Gearbox shops keep asking us for a machine that finishes hardened spur and helical gears, and I'd like us to build one: a CNC gear grinder that works with a threaded grinding wheel, complete with its oil plant, electrical cabinet and operator's platform. Plan on about 60 a year. The gears run from 40 to 320 mm across, up to module 5, helix angles up to 40° either hand, faces up to 150 mm on the biggest ones. They should come out at ISO 1328 grade 5, and a 160 mm gear of module 4 with a 40 mm face should take no more than ten minutes. A gear with its arbor can weigh 50 kg, so it has to go in by crane: open at the front and the top, at least 650 mm wide.

Some things are fixed by what customers already own. Wheels are 400 x 100 mm with a 203.2 mm bore, rated for 35 m/s, and people want to use them down to 320 mm. Their arbors have a Morse 4 shank, their centres Morse 2, and their clamping gear fits 14 mm T-slots. Supply is 400 V, three phases, 50 Hz, fused at 63 A. Don't count on compressed air, many of these shops have none to spare.

They grind with neat oil, and neither splash nor mist may get out into the shop. Everything together has to stand on 5 x 5.5 m with the cabinet doors open, stay under 2.5 m high, and weigh less than 8 tonnes without oil.

# The design

**What the mesh asks for**

The wheel is one long thread, and each turn of it carries the gear on by one tooth. At 1,650 rpm a new 400 mm wheel runs at π × 0.4 × 1,650 / 60 = 34.6 m/s, just inside its rating. The 160 mm gear has 40 teeth and so turns at 41 rpm. With 1 mm of feed per turn, a 60 mm stroke takes 1.5 minutes, and five passes take 7.3. A 7.5 kW wheel motor gives 7,500 / 34.6 = 217 N at the rim. The force that pushes wheel and gear apart is larger, so I size the frame for 500 N.

The travels follow. A 150 mm face with 25 mm of run-out at each end needs a stroke of 200. Shifting the gear along the wheel to fresh abrasive needs the wheel's width, 100. For the infeed I take centre distances from 170 to 440 mm: a worn wheel still reaches a small gear, and a 320 mm gear stands 440 - 160 - 200 = 80 mm clear of a new one.

**Tilting the gear, not the wheel**

I stand the gear upright. A lying arbor would have to be held level on the hook while its taper finds the socket.

Something must tilt by the helix angle. If it is the wheel head, its motor's tail lies about 850 mm behind the wheel and drops 600 mm at 45°, while the slide's top lies only 220 mm below the axis. The dresser would have to tilt along with it. So the gear tilts. A column carries a 630 mm disc on a trunnion, and the disc carries the stroke's rails, the work spindle and the tailstock. The work head then swings into a well in the bed, which also collects the oil.

The angle changes only with the job, so a handwheel sets it, through 3:1 gears and a 64-tooth worm wheel: 1.9° per turn. The worm's lead angle is atan(3/48) = 3.6°, so it holds itself. The bronze bushes have 0.10 mm of play, too much for grinding. Two clamps on 20 mm studs pull the disc against the column's face before work starts, and a vernier reads to 6 minutes.

**Drives and spindles**

Change gears between wheel and gear would add their own pitch errors and need swapping for each tooth number. I drive the work spindle directly with a 50 N m torque motor and let the control hold the ratio from encoders. An inductive sensor finds the tooth gaps.

The stroke is the hard slide, because it lifts. Slide, heads and spindle come to about 250 kg; with 60 kg of work that is 3.0 kN, and 3.5 kN with the cut. A 14.3 N m servo on a 10 mm lead gives 14.3 × 2π × 0.9 / 0.01 = 8.1 kN, and it has a brake. Infeed and shift use the same 32 x 10 screw and size 35 rails with half that torque.

Both spindles run in a 7016 pair at the nose and a 7012 pair that floats at the rear, so they can grow with heat. The wheel hub sits on a 1:5 taper of 75 mm. Its nut pulls with 40 kN, which at a friction of 0.1 holds 40,000 × 0.1 × 0.033 / 0.199 = 660 N m, against a motor peak of 143. A diamond disc behind the wheel dresses the thread on two small slides.

**Iron, sheet and sixty machines a year**

A solid bed of 1,400 x 2,040 x 778 mm would weigh 16 tonnes, so it is a box with 30 mm walls and 25 mm ribs in 3 x 4 cells. I cast it in GJL-300 iron, which damps chatter better than welded steel. At 60 a year the large castings use foam patterns that burn away in the mould; these need no draft, so the ribs stay parallel. After ageing, the ways and seats are milled on a portal machine. Smaller castings such as the motor brackets and tailstock repay a lasting pattern. They get 1.5° of draft and about 3 mm of stock on machined faces.

Spindles and quill are nitriding steel, turned, hardened and ground. The quill is then lapped to its barrel. Small brackets are milled from C45 blocks. Walls and housings are 2 to 3 mm DC01, cut by laser and folded; at this volume no press tool pays for them. Rails, screws, servos, bearings, control, pumps, centrifuge, compressors, heat exchangers and mist collector are bought.

**Oil, mist and the open door**

One pump lifts dirty oil to a centrifuge that spills into the clean side of a 300 l tank. A second sends 100 l/min through a chiller to the wheel. Seven 5 mm jets pass 90 l/min at 11 m/s, and the rest cools the dresser. Without compressed air I can't blow the spindle noses clear, so each has a flinger over a labyrinth, then a lip seal with a drain before it. The wheel head has a second drain behind the seal. If the mist fan failed, nobody would notice at once, so a flow switch in the collector stops the grinding.

A fixed roof would block the crane. The sliding door therefore takes its own roof along and leaves 740 mm free, or 687 where the lock's tongue sticks out. The tailstock still stands over the spindle, so a heavy gear comes down in front of it and goes in on a C-hook. The quill lifts the centre 64 mm clear of the test arbor, and the whole tailstock can be raised by another 200. A Morse 4 shank is some 100 mm long, so an arbor goes in or out only with the tailstock raised, which must then be trued again. The platform puts the wheel's axis 755 mm above the operator's feet.

**Building it**

The bed goes on six wedges. Then come the shift rails, column and swivel, the infeed drive, the work slide with its head and tailstock, and then the wheel slide, dresser, wheel head and wheel. Each head is aligned first, then reamed and dowelled to its slide. Walls, roof and door follow, then the pendant. Oil plant and cabinet are built aside and joined by hoses and cables; the platform comes last.

**What holds and what doesn't**

- Gears of 40 to 320 mm: missed for the smallest at steep helix on a worn wheel, otherwise met. The 160 mm tooth sensor serves from about 155 mm up; on smaller gears its plug would meet the holder before its tip reaches the teeth. A 40 mm gear needs (155 - 40) / 2 = 57.5 mm more, so a second sensor of 220 mm comes with the machine. With a new wheel, the smallest also need an arbor that holds them about 200 mm above the spindle's nose. At the test arbor's 150 mm, the upstroke would bring the nose into the wheel. For such arbors, a second pair of threads in the work slide takes the sensor's holder 50 mm higher. With a worn wheel, the smallest gears miss at steep helix, because the tilted work head needs a centre distance of about 200 mm at 45° (an estimate, to be tested). They then need a wheel of some 370 mm. Will the buyer accept that?
- Module 5: met on wheels down to 320 mm. A 12.5 mm deep thread then needs the dresser's edge 160 - 12.5 = 147.5 mm from the wheel's centre, and it reaches 147. With 3 mm less of infeed, the last 5 mm of wheel would be lost. Below about module 3.6 the thread's root, 0.66 modules wide, is too narrow for the disc's 2.4 mm edge, so finer gears need thinner discs.
- Helix 40°: met, ±45°. Face 150 mm on the biggest gears: met, with a stroke of 200.
- 50 kg: met, 60 kg allowed for. Opening 650 mm: met, 687 at the lock's tongue.
- Grade 5: to be tested, above all on long arbors. With 0.03 mm of play, the quill would let the upper centre lean by some 0.05 mm. On a 300 mm arbor that is 0.05 × 150 / 300 = 0.025 mm across a 150 mm face, and the grade allows about 0.014. Lapped to 0.005 mm of play, the quill leans by some 0.05 × 0.005 / 0.03 = 0.008 mm. The tailstock, whose tenons have 0.05 mm in the T-slots, is trued to 0.005 mm with a dial gauge whenever it is moved. Together that leaves (0.008 + 0.005) × 150 / 300 = 0.0065 mm. Ten minutes: 7.3 by calculation, to be tested.
- Wheel bore and 35 m/s: met, 34.6 m/s. Morse 2: met. The quill has no drift slot, as one would slide through the wiper and let grit into the barrel, so a clamp-on puller for plain centres comes with the machine. 14 mm T-slots: met. Morse 4: missed for arbors without a flange. The shank fits, but the spindle's bore is blind and takes no drawbar, so an arbor needs a flange with four M8 screws on a 110 mm circle. The spindle must be bored through for a drawbar, the cap below it opened for the key, and both sealed against oil. The seals, and how the key gets at the drawbar in the well, must still be worked out.
- 63 A: met. Drives 28, transformer 7.5, chiller 6.5, pumps and centrifuge 11.6 and the rest 3.7 make 57.3 A.
- No compressed air: met. Splash and mist kept in: to be tested.
- Floor: met, 4.35 x 5.3 m with the cabinet doors open. Height: met, 2.24 m.
- Under 8 tonnes: about 7 by estimate, to be weighed.

I accept none of these weak spots. The swivel has no sensor, so the infeed limit must be entered for each helix angle, or the work head can strike the wheel slide. That could burst the wheel, so an encoder on the swivel must set the limit, and stop the wheel as soon as someone turns the angle. Its place, its wiring and the limit for each angle must still be worked out. There is no fire detection, although the oil burns. The work room needs flame detection with automatic extinguishing, which must first stop the oil and the mist fan and stay blocked while the door is open. The agent, its amount and the nozzles must be worked out with a maker of such systems. The spindles have no cooling circuit of their own; how far they and the work motor warm up must be worked out, and cooling jackets added if that costs the grade. The chiller takes 9 kW; wheel, both pumps and centrifuge at full load put in 7.5 + 2.2 + 1.5 = 11.2. Pauses don't save it: with 7.3 minutes of such cutting in ten, the mean is still 7.5 × 0.73 + 3.7 = 9.2. A larger chiller must be chosen, and its extra current added to the 57.3 A.

**Burning oil and a blind swivel**

The model that follows has no drawbar, no encoder on the swivel and no fire protection yet. It also lacks the longer tooth sensor, the centre puller and the thinner dressing discs. Its release waits for all of these, for the larger chiller and the sums on the spindles' heat, and for the buyer's answer on the smallest gears.

design.py (build123d, millimetres) builds the pieces and their assembly, and ends with product, the parts list, where each made piece names the folder of its shop programs. Part 1 of 14:

FILE: design.py
"""CNC gear grinding machine with a threaded (worm) wheel, with its platform, oil plant, coolers and cabinet.

x runs from the operator's side to the rear, y from the column's end to the dresser's end, z up from the floor.
A pair of sizes named _X, _Y or _Z is a span, from and to, in the frame of its module.
"""
import math
from bisect import bisect
from itertools import accumulate
from types import SimpleNamespace as Sizes

from build123d import *


# ---- Sheet, screws
SHEET, PLATE = 2, 3  # covers; tanks and floors. Bends have an inside radius of one thickness
CLEAR_HOLE = {4: 4.5, 4.2: 4.8, 5: 5.5, 6: 6.6, 8: 9, 10: 11, 12: 13.5}
COUNTERBORE = {4: 8, 5: 10, 6: 11, 8: 15, 10: 18, 12: 20}
PITCH = {4: 0.7, 4.2: 1.4, 5: 0.8, 6: 1, 8: 1.25, 10: 1.5, 12: 1.75}
CAP_HEAD = {4: (7, 3), 5: (8.5, 4), 6: (10, 5), 8: (13, 6), 10: (16, 8), 12: (18, 10)}  # ISO 4762: head, key
BUTTON_HEAD = {4: (7.6, 2.5), 5: (9.5, 3), 6: (10.5, 4)}  # ISO 7380
TAPPING_PILOT = 3.3  # for 4.2 mm sheet screws
RUN, TIGHT, K5 = 0.05, 0.03, 0.015  # play of a running fit; grip of a press fit, and of a bearing on its seat
PIN_GRIP, RELIEF, THREAD_RELIEF = 0.02, (3, 0.4), (4, 1.5)  # a dowel's hole is reamed small; width and depth of the undercuts at shoulders
DRAFT, STOCK = 1.5, 3  # of sand castings: degrees, and what is left on faces to be machined
EYE_THREAD, DOWEL, LARGE_PIN = (12, 28), (10, 40), (20, 45)  # for eye bolts M12, DIN 580; ISO 2338
G14, G38, G12, G34 = [Sizes(d=d, pitch=pitch, deep=deep) for d, pitch, deep in ((13.16, 1.337, 14), (16.66, 1.337, 14), (20.96, 1.814, 15), (26.44, 1.814, 17))]  # ports G1/4 to G3/4, ISO 228
NIPPLE = Sizes(thread=6, deep=5.5, flats=7, head=6.5, height=10.5)  # DIN 71412 A

# ---- Main sizes and travels
BED_X, BED_Y, BED_Z = (0, 1400), (0, 2040), (72, 850)
CENTRE_Z = 1205  # height of the swivel's and the wheel's axes
SWIVEL_X, WORK_Y = 505, 885  # the work's axis
CENTRE_DISTANCE = 295
X_RANGE = (170 - CENTRE_DISTANCE, 440 - CENTRE_DISTANCE)  # infeed of the wheel slide
Y_RANGE, Z_RANGE = (0, 100), (-100, 100)  # shift of the column along the wheel; stroke of the work slide
U_RANGE, V_RANGE = (-80, 80), (-63, 5)  # traverse and infeed of the dresser, down to a wheel worn to 320, clear of its flanges
HELIX_RANGE = (-45, 45)
WHEEL_X, WHEEL_Y = SWIVEL_X + Y_RANGE[1] / 2, WORK_Y + CENTRE_DISTANCE

# ---- Guides and feed drives, at catalogue sizes
# A feed's frame: z along the screw from its shoulder, y from the bracket's foot toward the slide.
# A motor's plugs are those of power and encoder: the kind, and how far its base lies from the flange and from the axis.
RAIL_35 = Sizes(w=34, h=29, waist=25, pitch=80, hole=9, head=14, sink=12, screw=(8, 30), top=55, gap=7.5, wide=70, long=112.4, steel=80, along=50, across=50, tap=8, deep=12)
RAIL_25 = Sizes(w=23, h=22, waist=16.6, pitch=60, hole=7, head=11, sink=9, screw=(6, 25), top=40, gap=5.5, wide=48, long=84, steel=58, along=35, across=35, tap=6, deep=8)
RAIL_20 = Sizes(w=20, h=17.5, waist=14.6, pitch=60, hole=6, head=9.5, sink=8.5, screw=(5, 16), top=30, gap=4.6, wide=44, long=77.5, steel=50.5, along=36, across=32, tap=5, deep=7)
SERVO_60 = Sizes(square=60, bolts=70, hole=5.5, spigot=50, spigot_h=3, flange=7.5, shaft=14, shaft_l=30, length=100, encoder=56, plugs=(("M12 power 4", 50, 39), ("M12 8", 91, 33)), torque=1.27, peak=3.8)
SERVO_130 = Sizes(square=130, bolts=145, hole=9, spigot=110, spigot_h=6, flange=12, shaft=22, shaft_l=55, length=156, encoder=90, plugs=(("M23 6", 114, 84), ("M17 8", 143, 50)), torque=7.16, peak=21.5)
SERVO_130_BRAKE = Sizes(**{**vars(SERVO_130), "length": 236, "plugs": (("M23 6", 194, 84), ("M17 8", 223, 50)), "torque": 14.33, "peak": 43})
SERVO_180 = Sizes(square=180, bolts=200, hole=13.5, spigot=114.3, spigot_h=3.2, flange=18, shaft=42, shaft_l=113, length=290, encoder=90, plugs=(("M23 8", 145, 117), ("M17 8", 245, 117)), torque=47.75, peak=143.2)
LARGE_KIT = Sizes(  # ball screw 32 x 10 in an FK25 support
    rail=RAIL_35, d=32, lead=10, journal=25, journal_l=80, fine=1.5, end=20, end_l=30, nut=50, nut_l=65, flange=80, flange_t=12, flats=62, nut_circle=65, nut_angles=(0, 45, 135, 180, 225, 315),
    pilot=63, seat=32, support=98, support_flats=79, support_t=27, support_circle=80, inner=61, lock=(38, 16), coupling=(66, 83, 31), coupling_at=81,
    motor_at=190, wall=20, foot=75, rise=70, slide=75, width=140, room=104, foot_w=200, foot_t=20, spot_face=2, block=(100, 35, 60), block_holes=(70, 36), grip=20, drain=(8, (-35, -53)),
    foot_screw=(10, 35), support_screw=(8, 30), support_sink=13, motor_screw=(8, 30), nut_screw=(8, 30), block_screw=(10, 35), carriage_screw=(8, 30),
    buffer=Sizes(name="Buffer", d=30, h=40, stud=(8, 16), near=(0, 48), far=(0, 42)))
SMALL_KIT = Sizes(  # ball screw 20 x 5 in an FK15 support
    rail=RAIL_25, d=20, lead=5, journal=15, journal_l=48, fine=1, end=12, end_l=17, nut=36, nut_l=41, flange=58, flange_t=10, flats=44, nut_circle=47, nut_angles=(45, 135, 225, 315),
    pilot=40, seat=19, support=63, support_flats=52, support_t=15, support_circle=50, inner=36, lock=(26, 10), coupling=(40, 44, 15), coupling_at=50,
    motor_at=110, wall=12, foot=36, rise=34, slide=38, width=82, room=66, foot_w=116, foot_t=12, spot_face=0, block=(70, 24, 40), block_holes=(52, 20), grip=13, drain=(5, (-23, -25)),
    foot_screw=(6, 25), support_screw=(5, 16), support_sink=6, motor_screw=(5, 16), nut_screw=(6, 20), block_screw=(6, 20), carriage_screw=(6, 20),
    buffer=Sizes(name="Small buffer", d=15, h=25, stud=(4, 10), near=(0, 30), far=(26, -12)))
OVERRUN, RAIL_EDGE, OIL_INLET = 4, (8, 4), (8, 12)  # from the end of a range to its buffer; the edge that the first rail lies against; a carriage's fitting
BEARING_6204, LUBRICATOR = (20, 47, 14), 12  # the dresser's carriages and nuts each carry an oil cartridge of this length
BRACKET_PLUG = Sizes(t=6, ledge=2, sunk=4, corner=9, grip=0.2)  # shuts a small motor bracket
TAIL = Sizes(width=80, t=28, rise=50, foot_w=140, heel=80, ledge=(15, 6), recess=4, seat=18.2, grip=0.011, tube=(-31, -35))  # carries the far end of a large screw, which is free to grow
LIMIT_SENSOR = Sizes(x=55, size=(26, 40, 12), holes=(42, 60), grip=7, gap=1, track=(32, 6))  # it runs under a groove, and sees iron at either end
DISTRIBUTOR = Sizes(t=25, y=(28, 72), holes=(38, 62), ports=(34, 45, 56, 67))
SLIDE_T = {"X": 100, "Y": 30, "Z": 50, "U": 54, "V": 25}  # of each slide over its carriages
SCREW_Z = 810  # of the two screws in the bed
WAY_Z, SLIDE_Z = SCREW_Z + LARGE_KIT.slide - RAIL_35.top, SCREW_Z + LARGE_KIT.slide  # the rails' seats; the slides' undersides
X_SHOULDER, Y_SHOULDER = (850, 1515), (670, 245)
Z_SCREW_Y, Z_SHOULDER = 565, 230
DRESSER_X, U_SHOULDER, V_SHOULDER = 130, (275, 370, -218), (412, -124)  # from the wheel's centre

# ---- Bed
BED_WALL, BED_RIB, BED_RIM, BED_CORNER, BED_SOLE, DECK_Z = 30, 25, 25, 14, 40, 800
BED_CELLS = (3, 4)
WELL_X, WELL_Y, WELL_FLOOR = (35, 1100), (455, 1010), 460  # the work head swings in it, 50 or more above the oil that gathers there
TROUGH_W, X_TROUGH_Y, Y_TROUGH_X = 220, (1000, 1925), (240, 1095)  # each servo draws back out of its bracket in them
WAY_W, LEDGE_W, SEAT_H = 60, 30, 8
WAY_COVER = Sizes(width=720, z=(DECK_Z + 3, SLIDE_Z - 2), fold=20, folds=10, skin=2.5, flange=3, length=175, frame=10, foot=(500, 32))  # before the wheel slide
REAR_WAY_COVER = Sizes(width=760, z=(DECK_Z + 3, SLIDE_Z + 60), fold=35, folds=5, skin=2.5, flange=3, length=181, tab=(40, 32), notch=((150, 215), 895))  # behind it
DRAIN_Y, DRAIN_Z, DRAIN_D, DRAIN_WALL, DRAIN_FLANGE, DRAIN_END_Z = 520, WELL_FLOOR + 40, 76.1, 2.9, (140, 10), 420
DRAIN_BORE, DRAIN_BEND, DRAIN_SLOPE, DRAIN_O_RING, DRAIN_GROOVE = 70, 175, 20, (90, 3), (4, 2.3)
WEDGE, WEDGE_X, WEDGE_Y = (250, 160), (165, 1235), (150, 1020, 1890)
COVER_T, COVER_Z, COVER_SEAM_Z, COVER_LAP = 12, (402, 708), 496, 32
ANCHOR_POCKET = Sizes(size=(134, 44), inset=245, z=167)  # in the bed's end wall, over its feet
SMALL_COVER_X, LARGE_COVER_X = (75, 372), (765, 1325)
LIFT_PIN_X, LIFT_PIN_Z, LIFT_PIN = (97, 1303), 745, Sizes(d=46, collar=66, out=110, thread=36, pitch=4, deep=55, boss=40)
NAME_PLATE_Y, NAME_PLATE_Z = (975, 1255), (530, 735)
SOCKET_PLATE_Y, SOCKET_PLATE_Z = (1515, 1675), (615, 710)
SIDE_COVER_Y, SIDE_COVER_Z = (35, 255), (530, 815)
GUTTER_X, GUTTER_Y, GUTTER_H = (36, 85), (17, 423), 31
SHIFT_DECK_END = 197  # it stays under the column over the whole shift

# ---- Column and helix swivel: x and z from the swivel's axis
COLUMN_X, COLUMN_Y, COLUMN_Z = (-415, 415), (15, 460), (SLIDE_Z - CENTRE_Z, 283)
COLUMN_WALL, COLUMN_FACE_WALL, COLUMN_RIB_X, COLUMN_EDGE = 25, 40, (150, 175), 6
COLUMN_LID_Y, COLUMN_LID_T = (22, 454), 4
SKIRT_Z, SKIRT_T = (-347, -277), 15
DRIP_SKIRT, KEY_HOLE = Sizes(flange=28, drop=60), Sizes(d=70, x=315)  # a key reaches the shift's coupling through the column's floor
CAP_FLANGE, CAP_D, CAP_END_Y, CAP_CIRCLE, CAP_START = (500, 25), 400, -112, 456, 32
CLAMP_X, CLAMP_Z, CLAMP_BOLT_D, CLAMP_NUT = 328, 45, 20, Sizes(d=44, collar=14, flats=24, height=36, thread=16, deep=28)
CLAMP = Sizes(width=50, heel=(16, 46), nose=-35, t=30, bevel=15, line=(4, 0.15, 10))
HELIX_SCALE = Sizes(r=(279, 301), t=1.5, reach=48, margin=0.5, gap=0.3, ticks=(5, 8, 12), vernier=10)  # read to 6 minutes at the vernier on the near clamp
DISC_D, DISC_Y = 630, (COLUMN_Y[1], Z_SCREW_Y - LARGE_KIT.foot)
GUIDE_X, GUIDE_Z, GUIDE_BACK, GUIDE_CHANNEL = (-150, 150), (-420, 430), 468, 208
GUIDE_FACE, GUIDE_RIB = Z_SCREW_Y + LARGE_KIT.slide - RAIL_35.top, 210
FRONT_BUSH, REAR_BUSH = (240, 260, 50), (110, 125, 40)  # bore, outside, length
FRONT_BUSH_GRIP, REAR_BUSH_GRIP = 0.09, 0.06  # a bush's bore closes by its grip when it is pressed in: that and the play come off the journal
TRUNNION_BORE, TRUNNION_NECK, TRUNNION_SEAT, TRUNNION_NUT, TRUNNION_SPIGOT = 70, 170, 120, (100, 150, 24), (120, 6)
STOP_PIN, STOP_RADIUS, STOP_SLOT_DEPTH, OIL_LINE_HOLE, GREASE_WAY = LARGE_PIN, 200, 12, 20, 5
WORM = Sizes(module=3, teeth=64, d=48, width=30, length=70, room=120, boss=56, shaft=25, y=125, backlash=0.2)  # locks itself, at a lead of 3.6 degrees
SETTING_GEARS, CROSS_PIN = Sizes(module=2, pinion=25, wheel=75, width=20, hub=20, backlash=0.08), (6, 40)
WORM_Z = (WORM.module * WORM.teeth + WORM.d) / 2
HANDWHEEL = Sizes(d=176, width=40, rim=14, square=14, pilot=14.5, shaft=20, hub=44, stand=8, hub_l=32, web=10, edge=4)
HANDWHEEL_Z = WORM_Z - SETTING_GEARS.module * (SETTING_GEARS.pinion + SETTING_GEARS.wheel) / 2
CHART_Y, CHART_Z = (295, 400), (55, 242)
OILER = Sizes(x=545, y=150, d=128, bowl=(-95, 125), pump=(-190, -95), shelf=(-193, 630), width=110)

# ---- Work slide, work head and tailstock
WORK_SLIDE_X, WORK_SLIDE_Z, WORK_SLIDE_TOP_W, WORK_SLIDE_WAIST = (-160, 160), (-410, 510), 170, 400
WORK_SLIDE_Y = (Z_SCREW_Y + LARGE_KIT.slide, Z_SCREW_Y + LARGE_KIT.slide + SLIDE_T["Z"])
T_SLOT = Sizes(x=56, throat=14, head=23, head_h=9, floor=23, start=100)  # T-slot 14, ISO 299
SHIELD_Y, SHIELD_Z = (570, 680), (-385, 270)
STROKE_COVER = Sizes(width=316, y=(618, 638), rib=(-286, -278), folds=7, skin=1.5, tray=(332, 540, -275))  # under the work slide; its tray's width, back and top
NOSE_Z = -150  # the work spindle's face; its own sizes count from there
BEARING_7016, BEARING_7012 = (80, 125, 22), (60, 95, 18)
NOSE_CAP = Sizes(d=190, t=10, spigot=10, circle=170, collar=95, shoulder=112, gap=0.4)  # the gap under its flange lets it clamp rings of any width in tolerance
LABYRINTH = Sizes(hub=124, skirt=(142, 149), depth=8, gap=0.5, lip=2, grip=0.09, drain=3)  # a flinger turns over a dam on the cap
CAP_O_RING, CAP_GROOVE, LEAK_WAY = (145, 3), Sizes(d=(144, 152), depth=2.3), Sizes(notch=20, depth=3, d=4.5, x=8)
HEAD_DRAIN = Sizes(way=5, mouth=3, x=-84)  # lets out what gathers under the motor and the encoder
FRONT_LOCK_NUT, REAR_LOCK_NUT = (80, 105, 17), (60, 80, 15)
NOSE_SEAL, QUILL_WIPER, GLAND = (NOSE_CAP.collar, 110, 9), (50, 58, 5), Sizes(thread=16, deep=8, flats=19, height=25, cable=9.5)
WORK_HEAD = Sizes(d=220, z=(-260, -30), foot_w=300, foot_t=25, wall=30, spigot=182, cover_t=36, cover_rim=14, cover_circle=200, rear_bearing=-235)
WORK_MOTOR = Sizes(d=180, gap=120, bore=70, z=(-226, -110), lead=(67, -20, -240), torque=50, peak=120)
WORK_NOSE = Sizes(d=136, rebate=3, t=18, circle=100, bore=22, bore_end=-125, tail=42, end=-349, centre=7)
ENCODER_CAP = Sizes(d=146, bore=130, flange=8, end=-358, floor=5, bevel=12, gland=(71.5, -321))
MT4, MT2 = Sizes(d=31.267, taper=0.0519, length=102.5), Sizes(d=17.78, taper=0.05, length=64)  # Morse tapers, ISO 296
WORK_GEAR, ARBOR_KEY = Sizes(module=4, teeth=40, width=40, bore=40, backlash=0.1), Sizes(w=12, h=8, length=32, sunk=5)  # DIN 6885
ARBOR = Sizes(flange=(130, 20), d=70, washer=12, thread=30, nut=24, flats=46, tip=22, end=222, centre=6, draw=0.01, jack=8)
TAILSTOCK = Sizes(foot_w=146, ledge=40, foot_t=25, foot_z=(130, 290), arm_w=48, tenon=4, d=90, core=42, z=(190, 370), quill=50, quill_z=(115, 295))
TAILSTOCK_RANGE, QUILL_RANGE, QUILL_PLAY = (-40, 200), (0, 70), 0.005  # the centre lifts 64 clear of the arbor; the quill is lapped to its barrel
SETTING_SCREW = Sizes(d=16, pitch=2, y=735, end=205, nut=30, clear=18, head=(28, 22), bar=8, ring=(15.2, 21, 1), bracket=(76, 62, 20))  # carries the tailstock while its screws are slack
TOOTH_SENSOR = Sizes(d=12, length=160, gap=1, aim=-45, clamp=205)  # finds the gaps of the rough-cut teeth; it slides in its holder for gears of up to 360
SENSOR_HOLDER = Sizes(x=(124, 158), height=70, bevel=18, z=(-45, 22), screws=(-36, -16), rise=50)  # for high arbors it moves up to a second pair of threads
QUILL_CYLINDER = Sizes(square=62, length=55 + QUILL_RANGE[1], bore=32, rod=18, thread=12, tip=18, bolts=68)

# ---- Wheel slide and dresser, from the wheel's centre, but for the motor, the box and the slide's rear edge
WHEEL_SLIDE_X, WHEEL_SLIDE_Y, WHEEL_SLIDE_NOTCH = (-105, 725), (-135, 600), (520, -55)  # the work head swings in the notch at the least centre distance
WHEEL_SLIDE_Z = (SLIDE_Z - CENTRE_Z, SLIDE_Z - CENTRE_Z + SLIDE_T["X"])
U_POCKET_END, SMALL_CHANNEL, APRON = 515, 124, Sizes(length=180, width=280, z=(-215, -174), flange=(160, 30))
SPLASH_X, SPLASH_Y, SPLASH_TOP, SPLASH_GLAND = 530, (-420, 600), 300, (-130, -180)
JUNCTION_X, JUNCTION_Y, JUNCTION_TOP, JUNCTION_RIM = (575, 695), (120, 455), 162, Sizes(width=26, t=10, groove=(15, 23, 3))
SADDLE_W, SADDLE_Y = 250, (210, 530)
DRESSER_Y, DRESSER_PLATE_Y, DRESSER_PLATE_W, DRESSER_CLAMP = 300, (290, 475), 230, Sizes(length=120, y=(250, 350), top=62, slit=3)
DRESSER_SPINDLE, DRESSER_DISC = Sizes(d=72, z=(-245, -45), collar=60, nose=32), Sizes(d=180, hub=16)
DRESSER_JET = Sizes(x=76, y=267, z=40, way=7, seat=20, d=10, bore=4, bend=10, course=[(40, 267, 40), (30, 240, 92), (0, 230, 92), (0, 224, 66)])  # aimed at the disc's cut, with which it travels
VISOR = Sizes(y=(208, 280), skirt=16)

# ---- Wheel head: z along the spindle from the wheel's centre, toward the operator
GRINDING_WHEEL = Sizes(d=400, width=100, bore=203.2, depth=10, rpm=1650, worn=320, blotter=(276, 0.5))  # 35 m/s
WHEEL_FLANGE = Sizes(d=270, back=20, ring=30, ring_bore=130, recess=120, circle=180, relief=(244, 1.5), puller=92, spanner=(10, 15))  # its screws are tightened to 20 N m
BALANCE = Sizes(circle=230, throat=12, head=19, head_h=4, floor=8, entry=22, d=28, h=8, screw=(6, 16), angles=(60, 180, 300))  # T-groove and weights
WHEEL_NOSE = Sizes(d=75, taper=0.2, length=88, pilot=8)  # taper 1 in 5, with the arbor's washer and nut: tightened to 240 N m, they draw the hub on with 40 kN
WHEEL_HEAD = Sizes(d=190, z=(-525, -95), flange=236, foot_x=(-135, -WHEEL_SLIDE_NOTCH[1]), foot_z=(-440, -175), foot_t=25, pedestal=-85, niche=(40, 85, 75), rear_bearings=-280, room=(-505, -345), end=38)
WHEEL_COUPLING = (81, 95, 36)
COUPLING_WINDOW, COUPLING_LAP, PICKUP = 70, 18, Sizes(flats=22, height=52, stud=(6, 8), z=-150)
GUARD = Sizes(d=434, rim=10, z=(-83, 93), back=10, hub=230, bore=196, circle=212, mouth=124, chin=(55, -130), notch=210)
BLOWER = Sizes(d=190, length=60)
NOZZLE = Sizes(gallery=16, jet=5, jets=7, pitch=14, aim=-68, seat=222, pad=(0, 66), x=(88, 124), z=(-70, 55), height=44, foot=(12, 10), screws=(25, 70), branch=-35)  # 90 l/min leave at 11 m/s
NOZZLE_RANGE = (0, round((GRINDING_WHEEL.d - GRINDING_WHEEL.worn) / 2 / math.sin(math.radians(-NOZZLE.aim))))  # it is set back as the wheel wears

# ---- Enclosure
HOUSE_X, HOUSE_Y, WALL_Z, WALL = (35, 1310), (425, 1960), (BED_Z[1], 2078), 25
END_SEAM_X, COLUMN_GAP_X, COLUMN_GAP_TOP = 886, (60, 1050), 1497  # 30 stay free beside the column at either end of its shift
COLUMN_COVER = Sizes(y=(431, 458), z=(856, 1495), folds=5, skin=1.5, wing=30, frame=20, holes=520)  # concertinas that fill those gaps
REAR_GAP_Y, REAR_GAP_Z = (910, 1650), (950, 1480)  # the splash plate's cheeks stay beyond its ends over the whole infeed
LINTEL, CHEEK_GAP, CHEEK_LIP, SHUTTER_H = (30, 60, 3), 4, 45, 220
FRONT_X, FRONT_Y, FRONT_KNEE_Z, FRONT_LAP = -160, (1340, HOUSE_Y[1]), 1150, 30
TOP_TUBE, ROOF_EDGE_X = (40, 60, 3), 630  # tubes are given as width, height, wall
ROOF_Z = (WALL_Z[1] + TOP_TUBE[1], WALL_Z[1] + TOP_TUBE[1] + SHEET)
ROOF_DUCT_X, ROOF_DUCT_H = (1175, 1275), 80
POST_X, POST_Y, POST_WALL, POST_FOOT_Y, POST_FOOT_T = (1310, 1390), (1780, 1920), 4, (1740, 1960), 10
POST_CAP_X, POST_CAP_Z = (1277, 1400), (2160, 2235)
BRIDGE_X, BRIDGE_Y, BRIDGE_Z, BRIDGE_EAR = (1170, 1270), (HOUSE_Y[1], 2730), (1925, 2075), 28
MIST_X, MIST_Y, MIST_Z, MIST_CORNER = (1330, 1750), (1090, 1740), (1585, 2070), 60
MIST_DOOR_Y, MIST_ARM_Y, MIST_ARM, MIST_STRAP = (1165, 1700), (1250, 1600), (40, 80), (60, 8)
MIST_DUCT_X, MIST_DUCT_Y, MIST_DUCT_Z, MIST_DUCT_R = (1310, 1590), (616, MIST_Y[0]), (1668, 1985), 80
DRIP_TRAY_X, DRIP_TRAY_Y = (1320, 1740), (950, 1700)

DOOR_X, DOOR_Y, DOOR_ROOF_Z, DOOR_RANGE = (-175, 625), (366, 1290), (2080, 2155), (-690, 50)
DOOR_KNEE_Z, DOOR_FOOT_X = 1160, (-14, 33)
DOOR_SWEEP = Sizes(t=3, z=(905, 958), gap=0.3)
DOOR_BAR_X, DOOR_BAR_Y, DOOR_BAR_Z, DOOR_CARRIAGE_Y = (0, 22), (120, FRONT_Y[0]), (BED_Z[1], 910), (870, 1240)
WINDOW_Y, WINDOW_Z, WINDOW_R, PANE_T, PANE_LAP, TRIM_W = (630, 1160), (1225, 1810), 40, 6, 25, 12
DOOR_HANDLE = Sizes(y=1235, z=1355, centres=160, d=16, reach=50)
DOOR_ROD_D, DOOR_ROD_Z, ROD_BRACKET_T, ROD_GUIDE_L = 20, 2200, 15, 120
DOOR_LOCK = Sizes(y=1382, z=1750, size=(40, 190), depth=44, holes=(30, 60), slot_z=70, slot_in=34.5)  # guard locking switch, EN 50041
DOOR_TONGUE = Sizes(foot=56, holes=40, blade=(18, 58))
WORK_LAMP = Sizes(x=(60, 560), height=32, ear=20)

# ---- Hand infeed, an electronic handwheel
FEED_BOX_X, FEED_BOX_Y, FEED_BOX_Z, FEED_BOX_FRONT = (-110, 0), (520, 745), (560, 800), 20
FEED_WHEEL_AT, DIAL_Z, DIAL_TICKS, DIAL_TICK = (660, 690), (5, 38), 100, Sizes(d=2, deep=0.25, short=6, long=9.5)
FEED_ENCODER, FEED_COLLAR = Sizes(d=58, length=46, hub=22, bore=12, span=86, holes=72), (26, 4)
SWITCH_BOX_X, SWITCH_BOX_Y, SWITCH_BOX_Z = (-85, 0), (345, 515), (705, 770)

# ---- Pendant arm
ARM_Y, ARM_Z, ARM_CABLE_D, ARM_FOOT = 1875, 665, 36, (150, 15)
ARM_HINGE_X, ARM_END_X, ARM_RANGE, PENDANT_RANGE = -175, -565, (-25, 25), (-150, 150)
ARM_TUBE, ARM_WALL, ARM_JOINT, ARM_SOCKET, SOCKET_GRIP = 80, 4, 100, 40, 7
TONGUE_H, FORK_H, FORK_L, KNUCKLE_D, HINGE_PIN, ARM_STOP_PIN, ARM_STOP_R = 70, 130, 95, 88, LARGE_PIN, DOWEL, 30
ELBOW_REACH, ELBOW_CORNER, ARM_NECK, ARM_STOP_DEPTH, FORK_WINDOW = 112, 60, KNUCKLE_D / 2 + 8, 8, (68, 40)
TURRET_D, TURRET_Z, TURRET_SPLIT, TURRET_CIRCLE, TURRET_BORE = 125, (920, 1005), 975, 100, 56

# ---- Pendant: x across its face, y into it, z from its underside. On the face, u runs from the left and w up
PENDANT_TURN, PENDANT_Y, PENDANT_EDGE, PENDANT_LEDGE = -38.6, (-110, 115), 35, (12, 15)
FACE_W, BUTTON_PANEL_W, CNC_W, TOP_PANEL_W = 483, (0, 275), (275, 505), (505, 635)
PENDANT_HANDLE = Sizes(centres=590, d=22, reach=42, forward=48, y=-85)
BUTTON_HOLE, LAMP_HOLE, CNC_DEPTH, CNC_LUG = 22.3, 16.2, 75, 18
RED_BUTTONS = [(54, 165), (54, 98), (54, 32), (284, 32)]
GREEN_BUTTONS = [(114, 165), (114, 98), (114, 32), (336, 32), (398, 52), (452, 52)]
YELLOW_BUTTONS = [(174, 165), (398, 124), (452, 124)]
SELECTORS = [(229, 165), (284, 165), (339, 165), (310, 98), (226, 32), (425, 192)]
KEY_SWITCH, STOP_BUTTON = (174, 98), (442, 462)
LAMP_U, LAMP_PITCH, LAMP_W = 50, 37, 232
LOAD_METER, BALANCER = Sizes(at=(433, 238), size=(58, 24), depth=60, keys=0, lamps=0), Sizes(at=(242, 570), size=(205, 105), depth=90, keys=4, lamps=3)
SCREEN_U, SCREEN_W, BROW_U, BROW_W, SIDE_STRIP = (81, 254), (329, 463), (34, 292), (475, 503), 18
KEY, SCREEN_ROOM = (16, 16), 1.5
KEY_FIELDS = [  # u, w, columns, rows, a key's size; the first are domed
    ((33, 51), (339, 462), 1, 4, (18, 22)), ((59, 276), (286, 302), 12, 1, KEY), ((294, 364), (480, 497), 3, 1, (22, 17)), ((294, 364), (414, 470), 4, 3, KEY),
    ((294, 346), (374, 410), 3, 2, KEY), ((348, 364), (374, 410), 1, 1, (16, 36)), ((294, 364), (330, 367), 4, 2, KEY), ((298, 353), (296, 313), 2, 1, KEY), ((317, 334), (286, 323), 1, 2, KEY),
    ((373, 389), (382, 494), 1, 6, KEY), ((391, 425), (382, 494), 1, 6, (34, 16)), ((373, 425), (354, 371), 3, 1, KEY), ((380, 414), (329, 346), 1, 1, (34, 16)), ((378, 414), (284, 322), 1, 2, (36, 18))]
BROW_RECESS, BROW_LEG, CNC_SCREW_U = ((47, 209), (482, 498)), (13, 468), (36, 267)
HAND_UNIT = Sizes(y=70, z=165, size=(78, 190), depth=42)
PENDANT_FLOOR_T = 5  # takes the moment of a pull at the handles

# ---- Cooler for the hydraulic oil, from its near corner
COOLER_AT, COOLER_TURN, COOLER_X, COOLER_Y, COOLER_Z = (606, -910), -3, (0, 500), (0, 445), (163, 988)
COOLER_SIDE_GRILLE, COOLER_TOP_GRILLE = ((186, 388), (195, 665), 6, 40), ((160, 470), (55, 390), 8, 28)  # spans, columns, rows
COOLER_FILTER_Z, COOLER_DOOR_Z, COOLER_DISPLAY_Z = (185, 635), (688, 872), 925
COOLER_SILL, COOLER_FILTER_RAIL = Sizes(height=30, inset=30, pitch=140, rise=17), (9, 7)  # the floor's flanges, to which the sides are screwed
COOLER_DISPLAY, COOLER_PLATE = Sizes(size=(330, 85), depth=70, keys=6, lamps=2), ((190, 360), (705, 810))
CASTOR = Sizes(height=100, stem=(12, 18), wheel=(75, 25), offset=30)
SKID_W, CASTOR_SKID_T, RATING_PLATE_T = 100, 5, 1

# ---- Grinding oil plant: tank, centrifuge cabinet and chiller
TANK_X, TANK_Y, TANK_Z, TANK_STEP_Y, TANK_HIGH_Z = (2050, 2835), (-125, 1115), (40, 497), 718, 660
POT_X, POT_Y, POT_LID, POT_D, POT_BRIDGE = (2230, 2680), 915, (260, 8), 200, (200, 60, 30)
POT_BRIDGE_T, POT_GLAND_X, G1_PITCH = 5, 50, 2.309
BASKET, BAFFLE_X, BAFFLE_TOP = Sizes(d=194, deep=430, rim=2, wall=1.5, diffuser=(50, 340)), 2395, 370
SIGHT_GLASS_AT, G1 = (252, 312), 33.25  # G1, ISO 228
LEVEL_GAUGE = Sizes(y=200, z=257, centres=254, size=(34, 290), depth=27, bolt=(12, 18), plug=30)  # on the dirty side, where all loss shows; it switches at a level of 190
CLEAN_DRAIN_X, SUCTION_PIPE = 2470, Sizes(d=48.3, wall=2.6, length=390)
PLINTH_X, PLINTH_Y, PLINTH_TOP = (2148, 2828), (-82, 598), 975
PUMP_WINDOW, DRAIN_SOCKET = ((2215, 2775), (545, 961)), Sizes(d=36, bore=22, rise=24, flats=24, head=12)  # for the pumps' hoses and cooling air; either pump is lifted out through it upright; G3/4
FILTER_X, FILTER_Y, FILTER_TOP, FILTER_LID_RIM = (2190, 2758), (-37, 572), 1770, (7, 24)  # the rim stands out, and hangs down
FILTER_COVER_Z, FILTER_SWITCH_AT, FILTER_DISPLAY_AT = ((985, 1465), (1470, 1745)), (125, 1637), (333, 1635)
FILTER_DISPLAY, FILTER_WINDOW_Z = Sizes(size=(125, 103), depth=60, keys=5, lamps=0), (1090, 1700)
CHILLER_X, CHILLER_Y, CHILLER_Z = (2220, 2912), (1236, 1898), (57, 1163)
CHILLER_COVER_Z, CHILLER_SWITCH_AT, CHILLER_DISPLAY_AT = ((75, 530), (556, 1140)), (1437, 954), (1660, 960)
CHILLER_DISPLAY, CHILLER_GRILLE = Sizes(size=(207, 117), depth=60, keys=5, lamps=6), ((2267, 2865), (590, 1105), 16, 16)
CHILLER_PORTS, FAN = ((2690, 450), (2800, 355)), Sizes(d=560, height=85, mouth=510, motor=(140, 127), circle=590)
LIFTING_LUG = Sizes(t=15, eye=45, notch=(22, 35), reach=90, side=40, collar=34)  # welded under the walls' flanges in each corner

# ---- Hydraulic pack
PACK_X, PACK_Y, PACK_Z, PACK_LID_T = (1360, 2380), (-880, -230), (130, 490), 6
PACK_HOOD_Z, PACK_HOOD_CORNER, PACK_GAUGE_AT, PACK_GAUGE_D = (465, 970), 100, (-550, 897), 100
PACK_VALVE_X, PACK_VALVE_Z, SWITCH_PORT = 2290, (560, 720, 860), 18
NG6 = Sizes(bolts=[(-21.5, 15.5), (19, 16.25), (19, -16.25), (-21.5, -15.5)], pin=(11.5, -16.25), port=6.5, P=(0, -10.4), T=(0, 10.4), A=(-8.8, 0), B=(8.7, 0))  # ISO 4401-03
MANIFOLD = Sizes(at=(1900, -420), size=(90, 80), height=90, lines_z=68, relief_z=38, grip=15, taps=((0, 42), (0, 18), (-17, 68), (17, 68)))
RELIEF_VALVE, SOLENOID_VALVE = Sizes(thread=20, pitch=1.5, deep=14, room=(18, 36), nose=(14, 44), out=62), Sizes(body=(68, 46, 48), grip=27, coil=(44, 70))
BREATHER_AT = (2180, -560)

# ---- Electrical cabinet
CABINET_X, CABINET_Y, CABINET_Z, CABINET_BAYS = (-20, 2180), (2680, 3180), (190, 1880), 4
CABINET_BOX_X, CABINET_BOX_TOP, CABINET_HOOD_X, CABINET_HOOD_TOP = (1160, 1795), 2115, (650, 1158), 2000
CABINET_COOLER_Y, CABINET_COOLER_Z, CABINET_COOLER_OUT = (2730, 3130), (560, 1770), 60
CABINET_DOOR_RANGE, CABINET_HINGE = (0, 110), Sizes(d=22, half=40, pin=8, peg=4.5, peg_at=7.4, x=13, y=17)
CABINET_SEAL = Sizes(lip=3.3, over=2.5, leg=8)  # squeezed to 2 by the shut door
MULLION_W, CABINET_LOCK = 60, Sizes(from_edge=60, d=22, spindle=12, grip=48.2, cam=(45, 20, 4))

# ---- In the cabinet, at catalogue sizes. A unit is given as width, height and depth; its ways are the terminals in a row
SWITCHGEAR_X, DRIVE_PLATE_X, MOUNTING_FLANGE = (15, 1070), (1090, 2145), 30
DIN_RAIL = Sizes(width=35, base=27, height=7.5, t=1, x=(95, 865), first=140, z=(1560, 1230, 930))  # TS 35 x 7.5, EN 60715
WIRE_DUCT = Sizes(length=800, width=60, height=80, wall=2, slot=(16, 56), pitch=25, rivet=6, z=(1730, 1405, 1055))
DRIVE_BREAKER, FEEDER_BREAKER, CONTROL_BREAKER = Sizes(size=(54, 90, 70), ways=3), Sizes(size=(54, 85, 70), ways=3), Sizes(size=(36, 85, 70), ways=2)
MOTOR_STARTER, LINE_CONTACTOR, POWER_SUPPLY = Sizes(size=(54, 170, 97), ways=5), Sizes(size=(55, 114, 130), ways=5), Sizes(size=(90, 125, 125), ways=5)
RESIDUAL_BREAKER, DC_BREAKER = Sizes(size=(36, 90, 70), ways=2), Sizes(size=(72, 90, 70), ways=6)
SAFETY_RELAY, PLC, INVERTER = Sizes(size=(90, 100, 120), ways=16), Sizes(size=(190, 100, 81), ways=24), Sizes(size=(73, 196, 165), ways=10)
POWER_TERMINALS, CONTROL_TERMINALS, EARTH_TERMINALS = Sizes(size=(328, 58, 47), ways=40), Sizes(size=(301.4, 48, 47), ways=58), Sizes(size=(72, 58, 47), ways=6)
LINE_BLOCKS = [(0, (1, 2, 3)), (0, (4, 5, 6)), (0, (7, 8, 9))]  # a jumper is given as its shaft and the ways that it joins: L1, L2, L3
CONTROL_JUMPERS = [(0, (5, 7, 9, 11, 14, 17, 20, 41)), (1, (2, 4, 12, 15, 18, 21, 36, 38, 42, 44)), (0, (46, 49)), (1, (47, 50)), (0, (52, 55, 57))]  # 24 V for sensors, 0 V, 230 V, N, 24 V for the contacts of the oil plant and the mist collector
DRIVE_MODULE = Sizes(x=1150, z=1395, height=380, depth=270, ear=25, wide=100, narrow=50, power=170, signal=-40, pitch=60)
TRANSFORMER, MAIN_SWITCH_AT = Sizes(at=(300, 2930), core=(192, 130, 160), coil=(124, 190, 92), foot=(192, 176), holes=(150, 154)), (2950, 1500)

# ---- Platform
PLATFORM_TOP, PLATFORM_START_Y, FILLER_START_Y = 450, -1550, -270
MESH, GRATING_BAR, GRATING_H, GRATING_CELLS, FILLER_CELLS, GRATING_COUNT = 38, 7, 38, (32, 24), (4, 63), 4
PLATFORM_TUBE, STAND_COUNT = (40, 40, 2), 2

# ---- Pumps and refrigeration in the plant, at catalogue sizes
OIL_PUMP = Sizes(flange=180, t=12, circle=160, hole=7, deep=0, inlet=40, motor=156, up=290, port=41.91, port_z=37, reach=135)  # outlet G1 1/4
PACK_PUMP = Sizes(flange=200, t=22, circle=165, hole=11, cut_out=146, deep=230, stem=140, foot=110, motor=175, up=310, port=G12.d, port_z=-190, reach=66)  # motor 90L B5
OIL_PUMP_AT, PACK_PUMP_AT, RETURN_FILTER_AT = [(2310, 440), (2650, 440)], (1620, -560), (1900, -740)
RETURN_FILTER = Sizes(cut_out=89, bowl=(83, 105), head=(101, 70), bolts=115, ear=12, port=G34.d, reach=67)
CENTRIFUGE, BEARER = Sizes(foot=(510, 8), circle=484, mount=(40, 20), d=450, height=420, motor=(175, 270), spout=(120, 520)), (50, 25)
CHILLER_COMPRESSOR, COOLER_COMPRESSOR = Sizes(at=(2440, 1700), d=170, height=440, feet=190), Sizes(at=(300, 222), d=120, height=290, feet=130)
COIL_DEPTH, COIL_FRAME, COOLER_COIL_X, COMPRESSOR_PORTS = 44, 30, 28, (0.6, 0.85)  # suction and discharge, as parts of the height
CHILLER_EXCHANGER = Sizes(at=(2745, 1770), way="-y", size=(111, 310), depth=100, ports=(50, 250), port=G1, probe=0)
COOLER_EXCHANGER = Sizes(at=(405, 85), way="+y", size=(76, 206), depth=55, ports=(42, 172), port=G12.d, probe=1)  # probe: behind the lower or the upper oil port
EXCHANGER_FOOT, COOLER_FAN = 22, Sizes(d=300, shroud=(335, 459), depth=85, motor=92)
OIL_PROBE, FLOW_SWITCH = Sizes(stud=(8, 10), flats=13, height=22), Sizes(d=42, length=90, tail=26, head=(30, 66))
CUT_OUT = Sizes(d=24, height=(8, 40), off=17, stem=(6, 5), boss=(12, 16))  # pressure switch on a compressor's discharge

# ---- Ways of the cables and hoses
MOTOR_LANE, SIGNAL_LANE, CONTROL_LANE, TRUNK_Z = 1197, 1225, 1249, 1957  # the three trunks lie side by side in the bridge
POST_LANES, POST_DROP_X, POST_WAY = (1822, 1850, 1878), 1343, Sizes(x=(1320, 1366), y=(1800, 1900), z=(1740, 1850))
ROOF_WAY, ROOF_WAY_Y, ROOF_RUN_Z = (76, 90), (1685, 580), 2180
CORE_HOLE, CABLE_COLLAR = Sizes(d=240, z=350), Sizes(at=(1155, 340), d=84, bore=56)  # the collar stands above the oil on the bed
CHAIN = Sizes(x=1211, y=1470, inside=(75, 35), outside=(95, 50), r=100, pitch=56, links=2, end=(114, 50), holes=98, comb=30)  # y: where the links begin
CHAIN_SHELF = Sizes(x=719, lip=25)  # from the wheel's centre
CABLE_BRACKET, HANGER_Y, HANGER_Z = Sizes(reach=160, width=100, foot=50), 562, 1910
TIE_BRIDGE, TIE_SLOT, TIE_HORN = Sizes(span=92, foot=15, width=20, height=10, slots=7, pitch=12), (4, 8), Sizes(out=14, size=(52, 14, 14))
SHIELD_EAR, SWIVEL_LUG = Sizes(reach=105, height=200), Sizes(out=25, y=(526, 562), z=(405, 295), width=24)
JUNCTION_STRIP, JUNCTION_NECK = Sizes(x=1212, y=1520, z=1180, height=60, pitch=10, ways=20), 50
SLIDE_OIL_HOLE, COLUMN_OIL_HOLE = (145, 175), (-85, 307.5)  # over the distributors
GROMMETS = {"Small grommet": Sizes(hole=20, bore=12, rim=28), "Grommet": Sizes(hole=33.5, bore=27, rim=42)}
FLOOR_DUCT = Sizes(x=1750, y=(-130, 1270), lengths=2, width=80, height=50, foot=20, notches=(340, 1150))
CABINET_ENTRY_Y, PLINTH_WAY = 2810, Sizes(size=(50, 44), z=34)
HOSE_HOLE, FEED_HOSE_AT, CENTRIFUGE_INLET = 54, (2250, 40), (-114, 63)
HOSE_ELBOW, BYPASS, EXCHANGER_LEG, COIL_STUB = Sizes(at=(2800, 1310), turns=(125, 212), rise=32, reach=70, bore=22), Sizes(reach=110, top=100), 30, (12, 20)
EXPANSION_VALVE, HOSE_GLAND = Sizes(flats=26, length=44, head=(44, 50), drier=(48, 95)), Sizes(thread=40, deep=15, flats=46, height=42, cable=32)
PORT_DEPTH, SPIGOT, COOLER_BOX = 14, 24, Sizes(x=(30, 160), y=(SHEET, 50), z=(700, 925), gland=(16, 12))  # a hose's fitting is screwed home in its port, or pushed home over its spigot


# ======== Where the modules, the repeated pieces and the screws lie ========
WAYS = {"+x": (1, 0, 0), "-x": (-1, 0, 0), "+y": (0, 1, 0), "-y": (0, -1, 0), "+z": (0, 0, 1), "-z": (0, 0, -1)}
ACROSS = {"+x": "+y", "-x": "-y", "+y": "-x", "-y": "+x", "+z": "+x", "-z": "-x"}
MACHINE = Location()
SCREW_SETS = []


def facing(way, x, y, z):
    """A frame at a point with its z along a way; if that is level, its y points up."""
    return Plane((x, y, z), WAYS[ACROSS[way]], WAYS[way]).location


def mid(span):
    return (span[0] + span[1]) / 2


def size(span):
    return span[1] - span[0]


def inset(span, by):
    return (span[0] + by, span[1] - by)


def about(centre, width):
    return (centre - width / 2, centre + width / 2)


def onward(start, length):
    return tuple(sorted((start, start + length)))


def spread(span, count):
    return [span[0] + k * (span[1] - span[0]) / (count - 1) for k in range(count)]


def row(centre, pitch, count):
    return [centre + (k - (count - 1) / 2) * pitch for k in range(count)]


def grid(*axes):
    """All points with these coordinates; each is a number or several."""
    points = [()]
    for values in axes:
        points = [(*p, v) for p in points for v in (values if isinstance(values, (list, tuple)) else [values])]
    return points


def circle(d, count, z, start=0):
    return [(*polar(d / 2, start + k * 360 / count), z) for k in range(count)]


def places(frame, way, points):
    return [frame * facing(way, *p) for p in points]


def toward(way, frame=MACHINE, length=1):
    return [round(v * length, 6) for v in (frame * Pos(WAYS[way])).position - frame.position]


def spot(frame, x=0, y=0, z=0):
    return (frame * Pos(x, y, z)).position


def copies(piece, count, first=1):
    return [f"{piece}-{first + k}" for k in range(count)]


def screws(head, d, length, grip, frame, way, points, body="frame", sink=0, piece=None):
    """A set of like screws: the points lie under the heads, which look along way; grip is what they pass, sink their counterbore."""
    piece = piece or f"{head} screw {'' if head == 'Tapping' else 'M'}{d}x{length}"
    names = copies(piece, len(points), len(seats_of(piece)) + 1)
    SCREW_SETS.append(Sizes(piece=piece, head=head, d=d, length=length, grip=grip, sink=sink, body=body, names=names, seats=places(frame, way, points)))
    return SCREW_SETS[-1]


def studs(piece, stud, frame, way, points, body):
    """A set of parts that screw in by a stud of their own."""
    return screws("Stud", *stud, 0, frame, way, points, body, piece=piece)


def seats_of(piece):
    return [seat for s in SCREW_SETS if s.piece == piece for seat in s.seats]


def feed(name, frame, kit, motor, travel, gauge, rail_l, rail_at, carriages, on, moves, brackets, motor_turn=90):
    """One slide's rails, carriages, screw and motor: where they lie, and their screws."""
    rail, seat = kit.rail, kit.slide - kit.rail.top
    lying = lambda x, z: frame * Plane((x, seat, z), (0, 0, 1), (0, 1, 0)).location
    sides, top = about(0, gauge), kit.slide + kit.grip
    bracket_z = (-kit.motor_at, kit.wall - kit.seat)
    nut = bracket_z[1] + kit.buffer.h + OVERRUN + travel[1]
    stop = nut + kit.block[2] + kit.buffer.h + OVERRUN - travel[0]
    return Sizes(
        name=name, frame=frame, kit=kit, motor=motor, travel=travel, stop=stop, rail_l=rail_l, gauge=gauge, on=on, moves=moves, brackets=brackets, bracket_z=bracket_z,
        thread_l=stop + (TAIL.recess if kit is LARGE_KIT else -6),
        rails=[lying(x, rail_at) for x in sides], carriages=[lying(x, z) * Rot(0, 0, turn) for x in sides for z, turn in zip(carriages, (0, 180))],
        buffers=[studs(kit.buffer.name, kit.buffer.stud, frame, way, [(*at, z)], moves) for way, at, z in (("-z", kit.buffer.near, nut), ("+z", kit.buffer.far, nut + kit.block[2]))],
        nut=frame * Pos(0, 0, nut), lock=frame * Pos(0, 0, -kit.inner - kit.lock[1]), coupling=frame * Pos(0, 0, -kit.coupling_at - kit.coupling[1]),
        motor_place=frame * Pos(0, 0, -kit.motor_at) * Rot(0, 0, motor_turn),
        rail_screws=screws("Cap", *rail.screw, rail.h - rail.sink, frame, "+y", grid(sides, seat + rail.h - rail.sink, rail_holes(rail, rail_l, rail_at)), on, rail.sink),
        foot_screws=screws("Cap", *kit.foot_screw, kit.foot_t, frame, "+y", grid(about(0, (kit.width + kit.foot_w) / 2), kit.foot_t - kit.foot, inset(bracket_z, kit.wall)), on, kit.spot_face),
        support_screws=screws("Cap", *kit.support_screw, kit.support_t - kit.support_sink, frame, "-z", circle(kit.support_circle, 4, kit.support_sink - kit.seat - kit.support_t, 45), on, kit.support_sink),
        motor_screws=screws("Cap", *kit.motor_screw, motor.flange, frame, "-z", circle(motor.bolts, 4, -kit.motor_at - motor.flange, 45), on),
        nut_screws=screws("Cap", *kit.nut_screw, kit.flange_t, frame, "-z", [(*p, nut - kit.flange_t) for p in nut_holes(kit)], moves),
        block_screws=screws("Cap", *kit.block_screw, kit.grip, frame, "+y", grid(about(0, kit.block_holes[0]), top, about(nut + kit.block[2] / 2, kit.block_holes[1])), moves, SLIDE_T[name] - kit.grip),
        carriage_screws=screws("Cap", *kit.carriage_screw, kit.grip, frame, "+y",
                               [p for x, z in grid(sides, carriages) for p in grid(about(x, rail.across), top, about(z, rail.along))], moves, SLIDE_T[name] - kit.grip))


def guides(f, piece):
    """The copies of a feed's "rail" or "carriage"; Y and Z have like ones."""
    count = len(f.rails if piece == "rail" else f.carriages)
    return copies(f"{'YZ' if f.name in 'YZ' else f.name} {piece}", count, 1 + count * (f.name == "Z"))


def fit_out(f):
    """What a large feed has besides: the tail bearing, the overtravel sensor, and the distributor that meters way oil to carriages and nut."""
    kit, sensor, face = f.kit, LIMIT_SENSOR, f.bracket_z[1]
    f.tail, f.tail_bearing, f.sensor = f.frame * Pos(0, 0, f.stop), f.frame * Pos(0, 0, f.thread_l), f.frame * Pos(sensor.x, 0, face)
    f.tail_screws = screws("Cap", *kit.foot_screw, kit.foot_t, f.tail, "+y", grid(about(0, (TAIL.width + TAIL.foot_w) / 2), kit.foot_t - kit.foot, TAIL.t / 2), f.on)
    f.sensor_screws = screws("Cap", 5, 16, sensor.grip, f.sensor, "+z", grid(0, sensor.holes, sensor.grip), f.on, sensor.size[2] - sensor.grip)
    f.distributor_screws = screws("Cap", 5, 35, DISTRIBUTOR.t, f.nut, "-x", grid(-kit.block[0] / 2 - DISTRIBUTOR.t, DISTRIBUTOR.holes, kit.block[2] / 2), f.moves)


def feed_copy(f, role):
    """The copy that has this role in a feed. The stroke has a motor of its own."""
    if f.kit is SMALL_KIT:
        return f"Dresser feed {role}-{'UV'.index(f.name) + 1}"
    return f"Z {role}-1" if f is Z_FEED and role in ("motor", "motor shaft") else f"Feed {role}-{'XYZ'.index(f.name) + 1}"


def rail_holes(rail, length, centre=0):
    return row(centre, rail.pitch, int((length - 20) // rail.pitch) + 1)

def nut_holes(kit):
    return [polar(kit.nut_circle / 2, a) for a in kit.nut_angles]


SWIVEL = Pos(SWIVEL_X, 0, CENTRE_Z)  # column, swivel, work slide and tailstock
WHEEL = Pos(WHEEL_X, WHEEL_Y, CENTRE_Z)  # wheel slide and dresser
X_FEED = feed("X", facing("-y", *X_SHOULDER, SCREW_Z), LARGE_KIT, SERVO_130, X_RANGE, gauge=620, rail_l=880, rail_at=65, carriages=(-170, 260),
              on="frame", moves="wheel slide", brackets=("Motor bracket-1", "Nut bracket-1"), motor_turn=-90)
Y_FEED = feed("Y", facing("-x", *Y_SHOULDER, SCREW_Z), LARGE_KIT, SERVO_130, Y_RANGE, gauge=280, rail_l=800, rail_at=115, carriages=(-125, 410),
              on="frame", moves="column", brackets=("Motor bracket-2", "Nut bracket-2"))
Z_FEED = feed("Z", SWIVEL * facing("-z", 0, Z_SCREW_Y, Z_SHOULDER), LARGE_KIT, SERVO_130_BRAKE, Z_RANGE, gauge=250, rail_l=800, rail_at=Z_SHOULDER, carriages=(10, 450),
              on="swivel", moves="work slide", brackets=("Motor bracket-3", "Nut bracket-3"))
U_FEED = feed("U", WHEEL * facing("-x", *U_SHOULDER), SMALL_KIT, SERVO_60, U_RANGE, gauge=220, rail_l=460, rail_at=145, carriages=(50, 240),
              on="wheel slide", moves="dresser saddle", brackets=("Small motor bracket-1", "Small nut bracket-1"))
V_FEED = feed("V", WHEEL * facing("-y", DRESSER_X, *V_SHOULDER), SMALL_KIT, SERVO_60, V_RANGE, gauge=170, rail_l=280, rail_at=62, carriages=(-28, 88),
              on="dresser saddle", moves="dresser head", brackets=("Small motor bracket-2", "Small nut bracket-2"), motor_turn=0)
FEEDS = (X_FEED, Y_FEED, Z_FEED, U_FEED, V_FEED)
LARGE_FEEDS = FEEDS[:3]

WEDGES = [Pos(x, y, 0) * Rot(0, 0, turn) for x, turn in zip(WEDGE_X, (0, 180)) for y in WEDGE_Y]
LIFT_PINS = places(MACHINE, "-y", grid(LIFT_PIN_X, BED_Y[0], LIFT_PIN_Z)) + places(MACHINE, "+y", grid(LIFT_PIN_X, BED_Y[1], LIFT_PIN_Z))
UPPER_COVER_Z, LOWER_COVER_Z = (COVER_SEAM_Z + 1, COVER_Z[1]), (COVER_Z[0], COVER_SEAM_Z - 1)
SMALL_COVER_SCREWS, UPPER_COVER_SCREWS, LOWER_COVER_SCREWS = [
    screws("Cap", 6, 20, 6, MACHINE, "-y", grid(inset(x, 16), -6, inset(z, 18)), sink=COVER_T - 6)
    for x, z in ((SMALL_COVER_X, COVER_Z), (LARGE_COVER_X, UPPER_COVER_Z), (LARGE_COVER_X, LOWER_COVER_Z))]
NAME_PLATE_SCREWS, SOCKET_PLATE_SCREWS, SIDE_COVER_SCREWS = [
    screws("Button", 5, 8, SHEET, MACHINE, "-x", grid(-SHEET, inset(y, 10), inset(z, 10)))
    for y, z in ((NAME_PLATE_Y, NAME_PLATE_Z), (SOCKET_PLATE_Y, SOCKET_PLATE_Z), (SIDE_COVER_Y, SIDE_COVER_Z))]
GUTTER_SCREWS = screws("Button", 5, 8, SHEET, MACHINE, "+z", grid(mid(GUTTER_X), inset(GUTTER_Y, 40), BED_Z[1] + SHEET))
DRAIN = facing("+x", BED_X[1], DRAIN_Y, DRAIN_Z)
DRAIN_SCREWS = screws("Cap", 6, 20, DRAIN_FLANGE[1], DRAIN, "+z", circle(DRAIN_FLANGE[0] - 25, 4, DRAIN_FLANGE[1], 45))

COLUMN_INSIDE = COLUMN_X[0] + COLUMN_WALL
COLUMN_ROOM_Y = (COLUMN_Y[0] + COLUMN_WALL, COLUMN_Y[1] - COLUMN_FACE_WALL)
TRUNNION = SWIVEL * facing("+y", 0, 0, 0)  # its z is the machine's y
CAP = SWIVEL * facing("-y", 0, COLUMN_Y[0], 0)
CAP_DEPTH = COLUMN_Y[0] - CAP_END_Y
BUSHES = (TRUNNION * Pos(0, 0, COLUMN_Y[1] - FRONT_BUSH[2]), TRUNNION * Pos(0, 0, COLUMN_Y[0]))
FRONT_JOURNAL, REAR_JOURNAL = FRONT_BUSH[0] - FRONT_BUSH_GRIP - 2 * RUN, REAR_BUSH[0] - REAR_BUSH_GRIP - 2 * RUN
WORM_AXIS, HANDWHEEL_AXIS = [SWIVEL * facing("+x", 0, WORM.y, z) for z in (WORM_Z, HANDWHEEL_Z)]
SWIVEL_HANDWHEEL = SWIVEL * facing("-x", COLUMN_X[0] - 0.1, WORM.y, HANDWHEEL_Z)
GEAR_FACE = COLUMN_INSIDE + 0.35
GEAR_PIN_X, WORM_PIN_X = GEAR_FACE + SETTING_GEARS.width + SETTING_GEARS.hub / 2, (WORM.room + WORM.length) / 4
WORM_PINS = places(SWIVEL, "+z", grid((GEAR_PIN_X, WORM_PIN_X), WORM.y, WORM_Z - 20))
CLAMPS = [SWIVEL * facing("+y", side * CLAMP_X, COLUMN_Y[1], CLAMP_Z) * Rot(0, 0, turn) for side, turn in ((-1, 0), (1, 180))]
CLAMP_BOLTS = places(SWIVEL, "-y", grid((-CLAMP_X, CLAMP_X), COLUMN_Y[0], CLAMP_Z))
CLAMP_BOLT_Z = (COLUMN_Y[0] - DISC_Y[1] - CLAMP.t - 2, CLAMP_NUT.deep - 8)
CAP_SCREWS = screws("Cap", 8, 30, 16, CAP, "+z", circle(CAP_CIRCLE, 8, 16, CAP_START), "column", CAP_FLANGE[1] - 16)
SKIRT_SCREWS = screws("Cap", 6, 20, 8, SWIVEL, "-y", grid(inset(COLUMN_X, 40), COLUMN_Y[0] - 8, (-308, -290)), "column", SKIRT_T - 8)
DRIP_SKIRT_SCREWS = screws("Button", 6, 12, SHEET, SWIVEL, "-z", grid(inset(COLUMN_X, 80), COLUMN_Y[1] - 18, COLUMN_Z[0] - SHEET), "column")
COLUMN_LID_SCREWS = screws("Button", 6, 12, COLUMN_LID_T, SWIVEL, "+z", grid(about(0, 2 * mid(COLUMN_RIB_X)), (60, 400), COLUMN_Z[1] + COLUMN_LID_T), "column")
CHART_SCREWS = screws("Button", 5, 8, SHEET, SWIVEL, "-x", grid(COLUMN_X[0] - SHEET, inset(CHART_Y, 8), inset(CHART_Z, 8)), "column")
OILER_PLACE = SWIVEL * Pos(OILER.x, OILER.y, 0)
OILER_SHELF_SCREWS = screws("Button", 6, 12, PLATE, SWIVEL, "+x", grid(COLUMN_X[1] + PLATE, about(OILER.y, 70), OILER.shelf[0] - 30), "column")
OILER_SCREWS = screws("Button", 6, 12, PLATE, OILER_PLACE, "-z", grid(about(0, 60), 0, OILER.shelf[0]), "column")
TRUNNION_SCREWS = screws("Cap", 12, 45, 16, TRUNNION, "+z", circle(170, 8, DISC_Y[0] + 16, 22.5), "swivel", DISC_Y[1] - DISC_Y[0] - 16)
WORM_WHEEL_SCREWS = screws("Cap", 8, 30, WORM.width / 2, TRUNNION, "-z", circle(146, 6, WORM.y), "swivel", WORM.width / 2)
WORM_WHEEL = TRUNNION * Pos(0, 0, WORM.y)
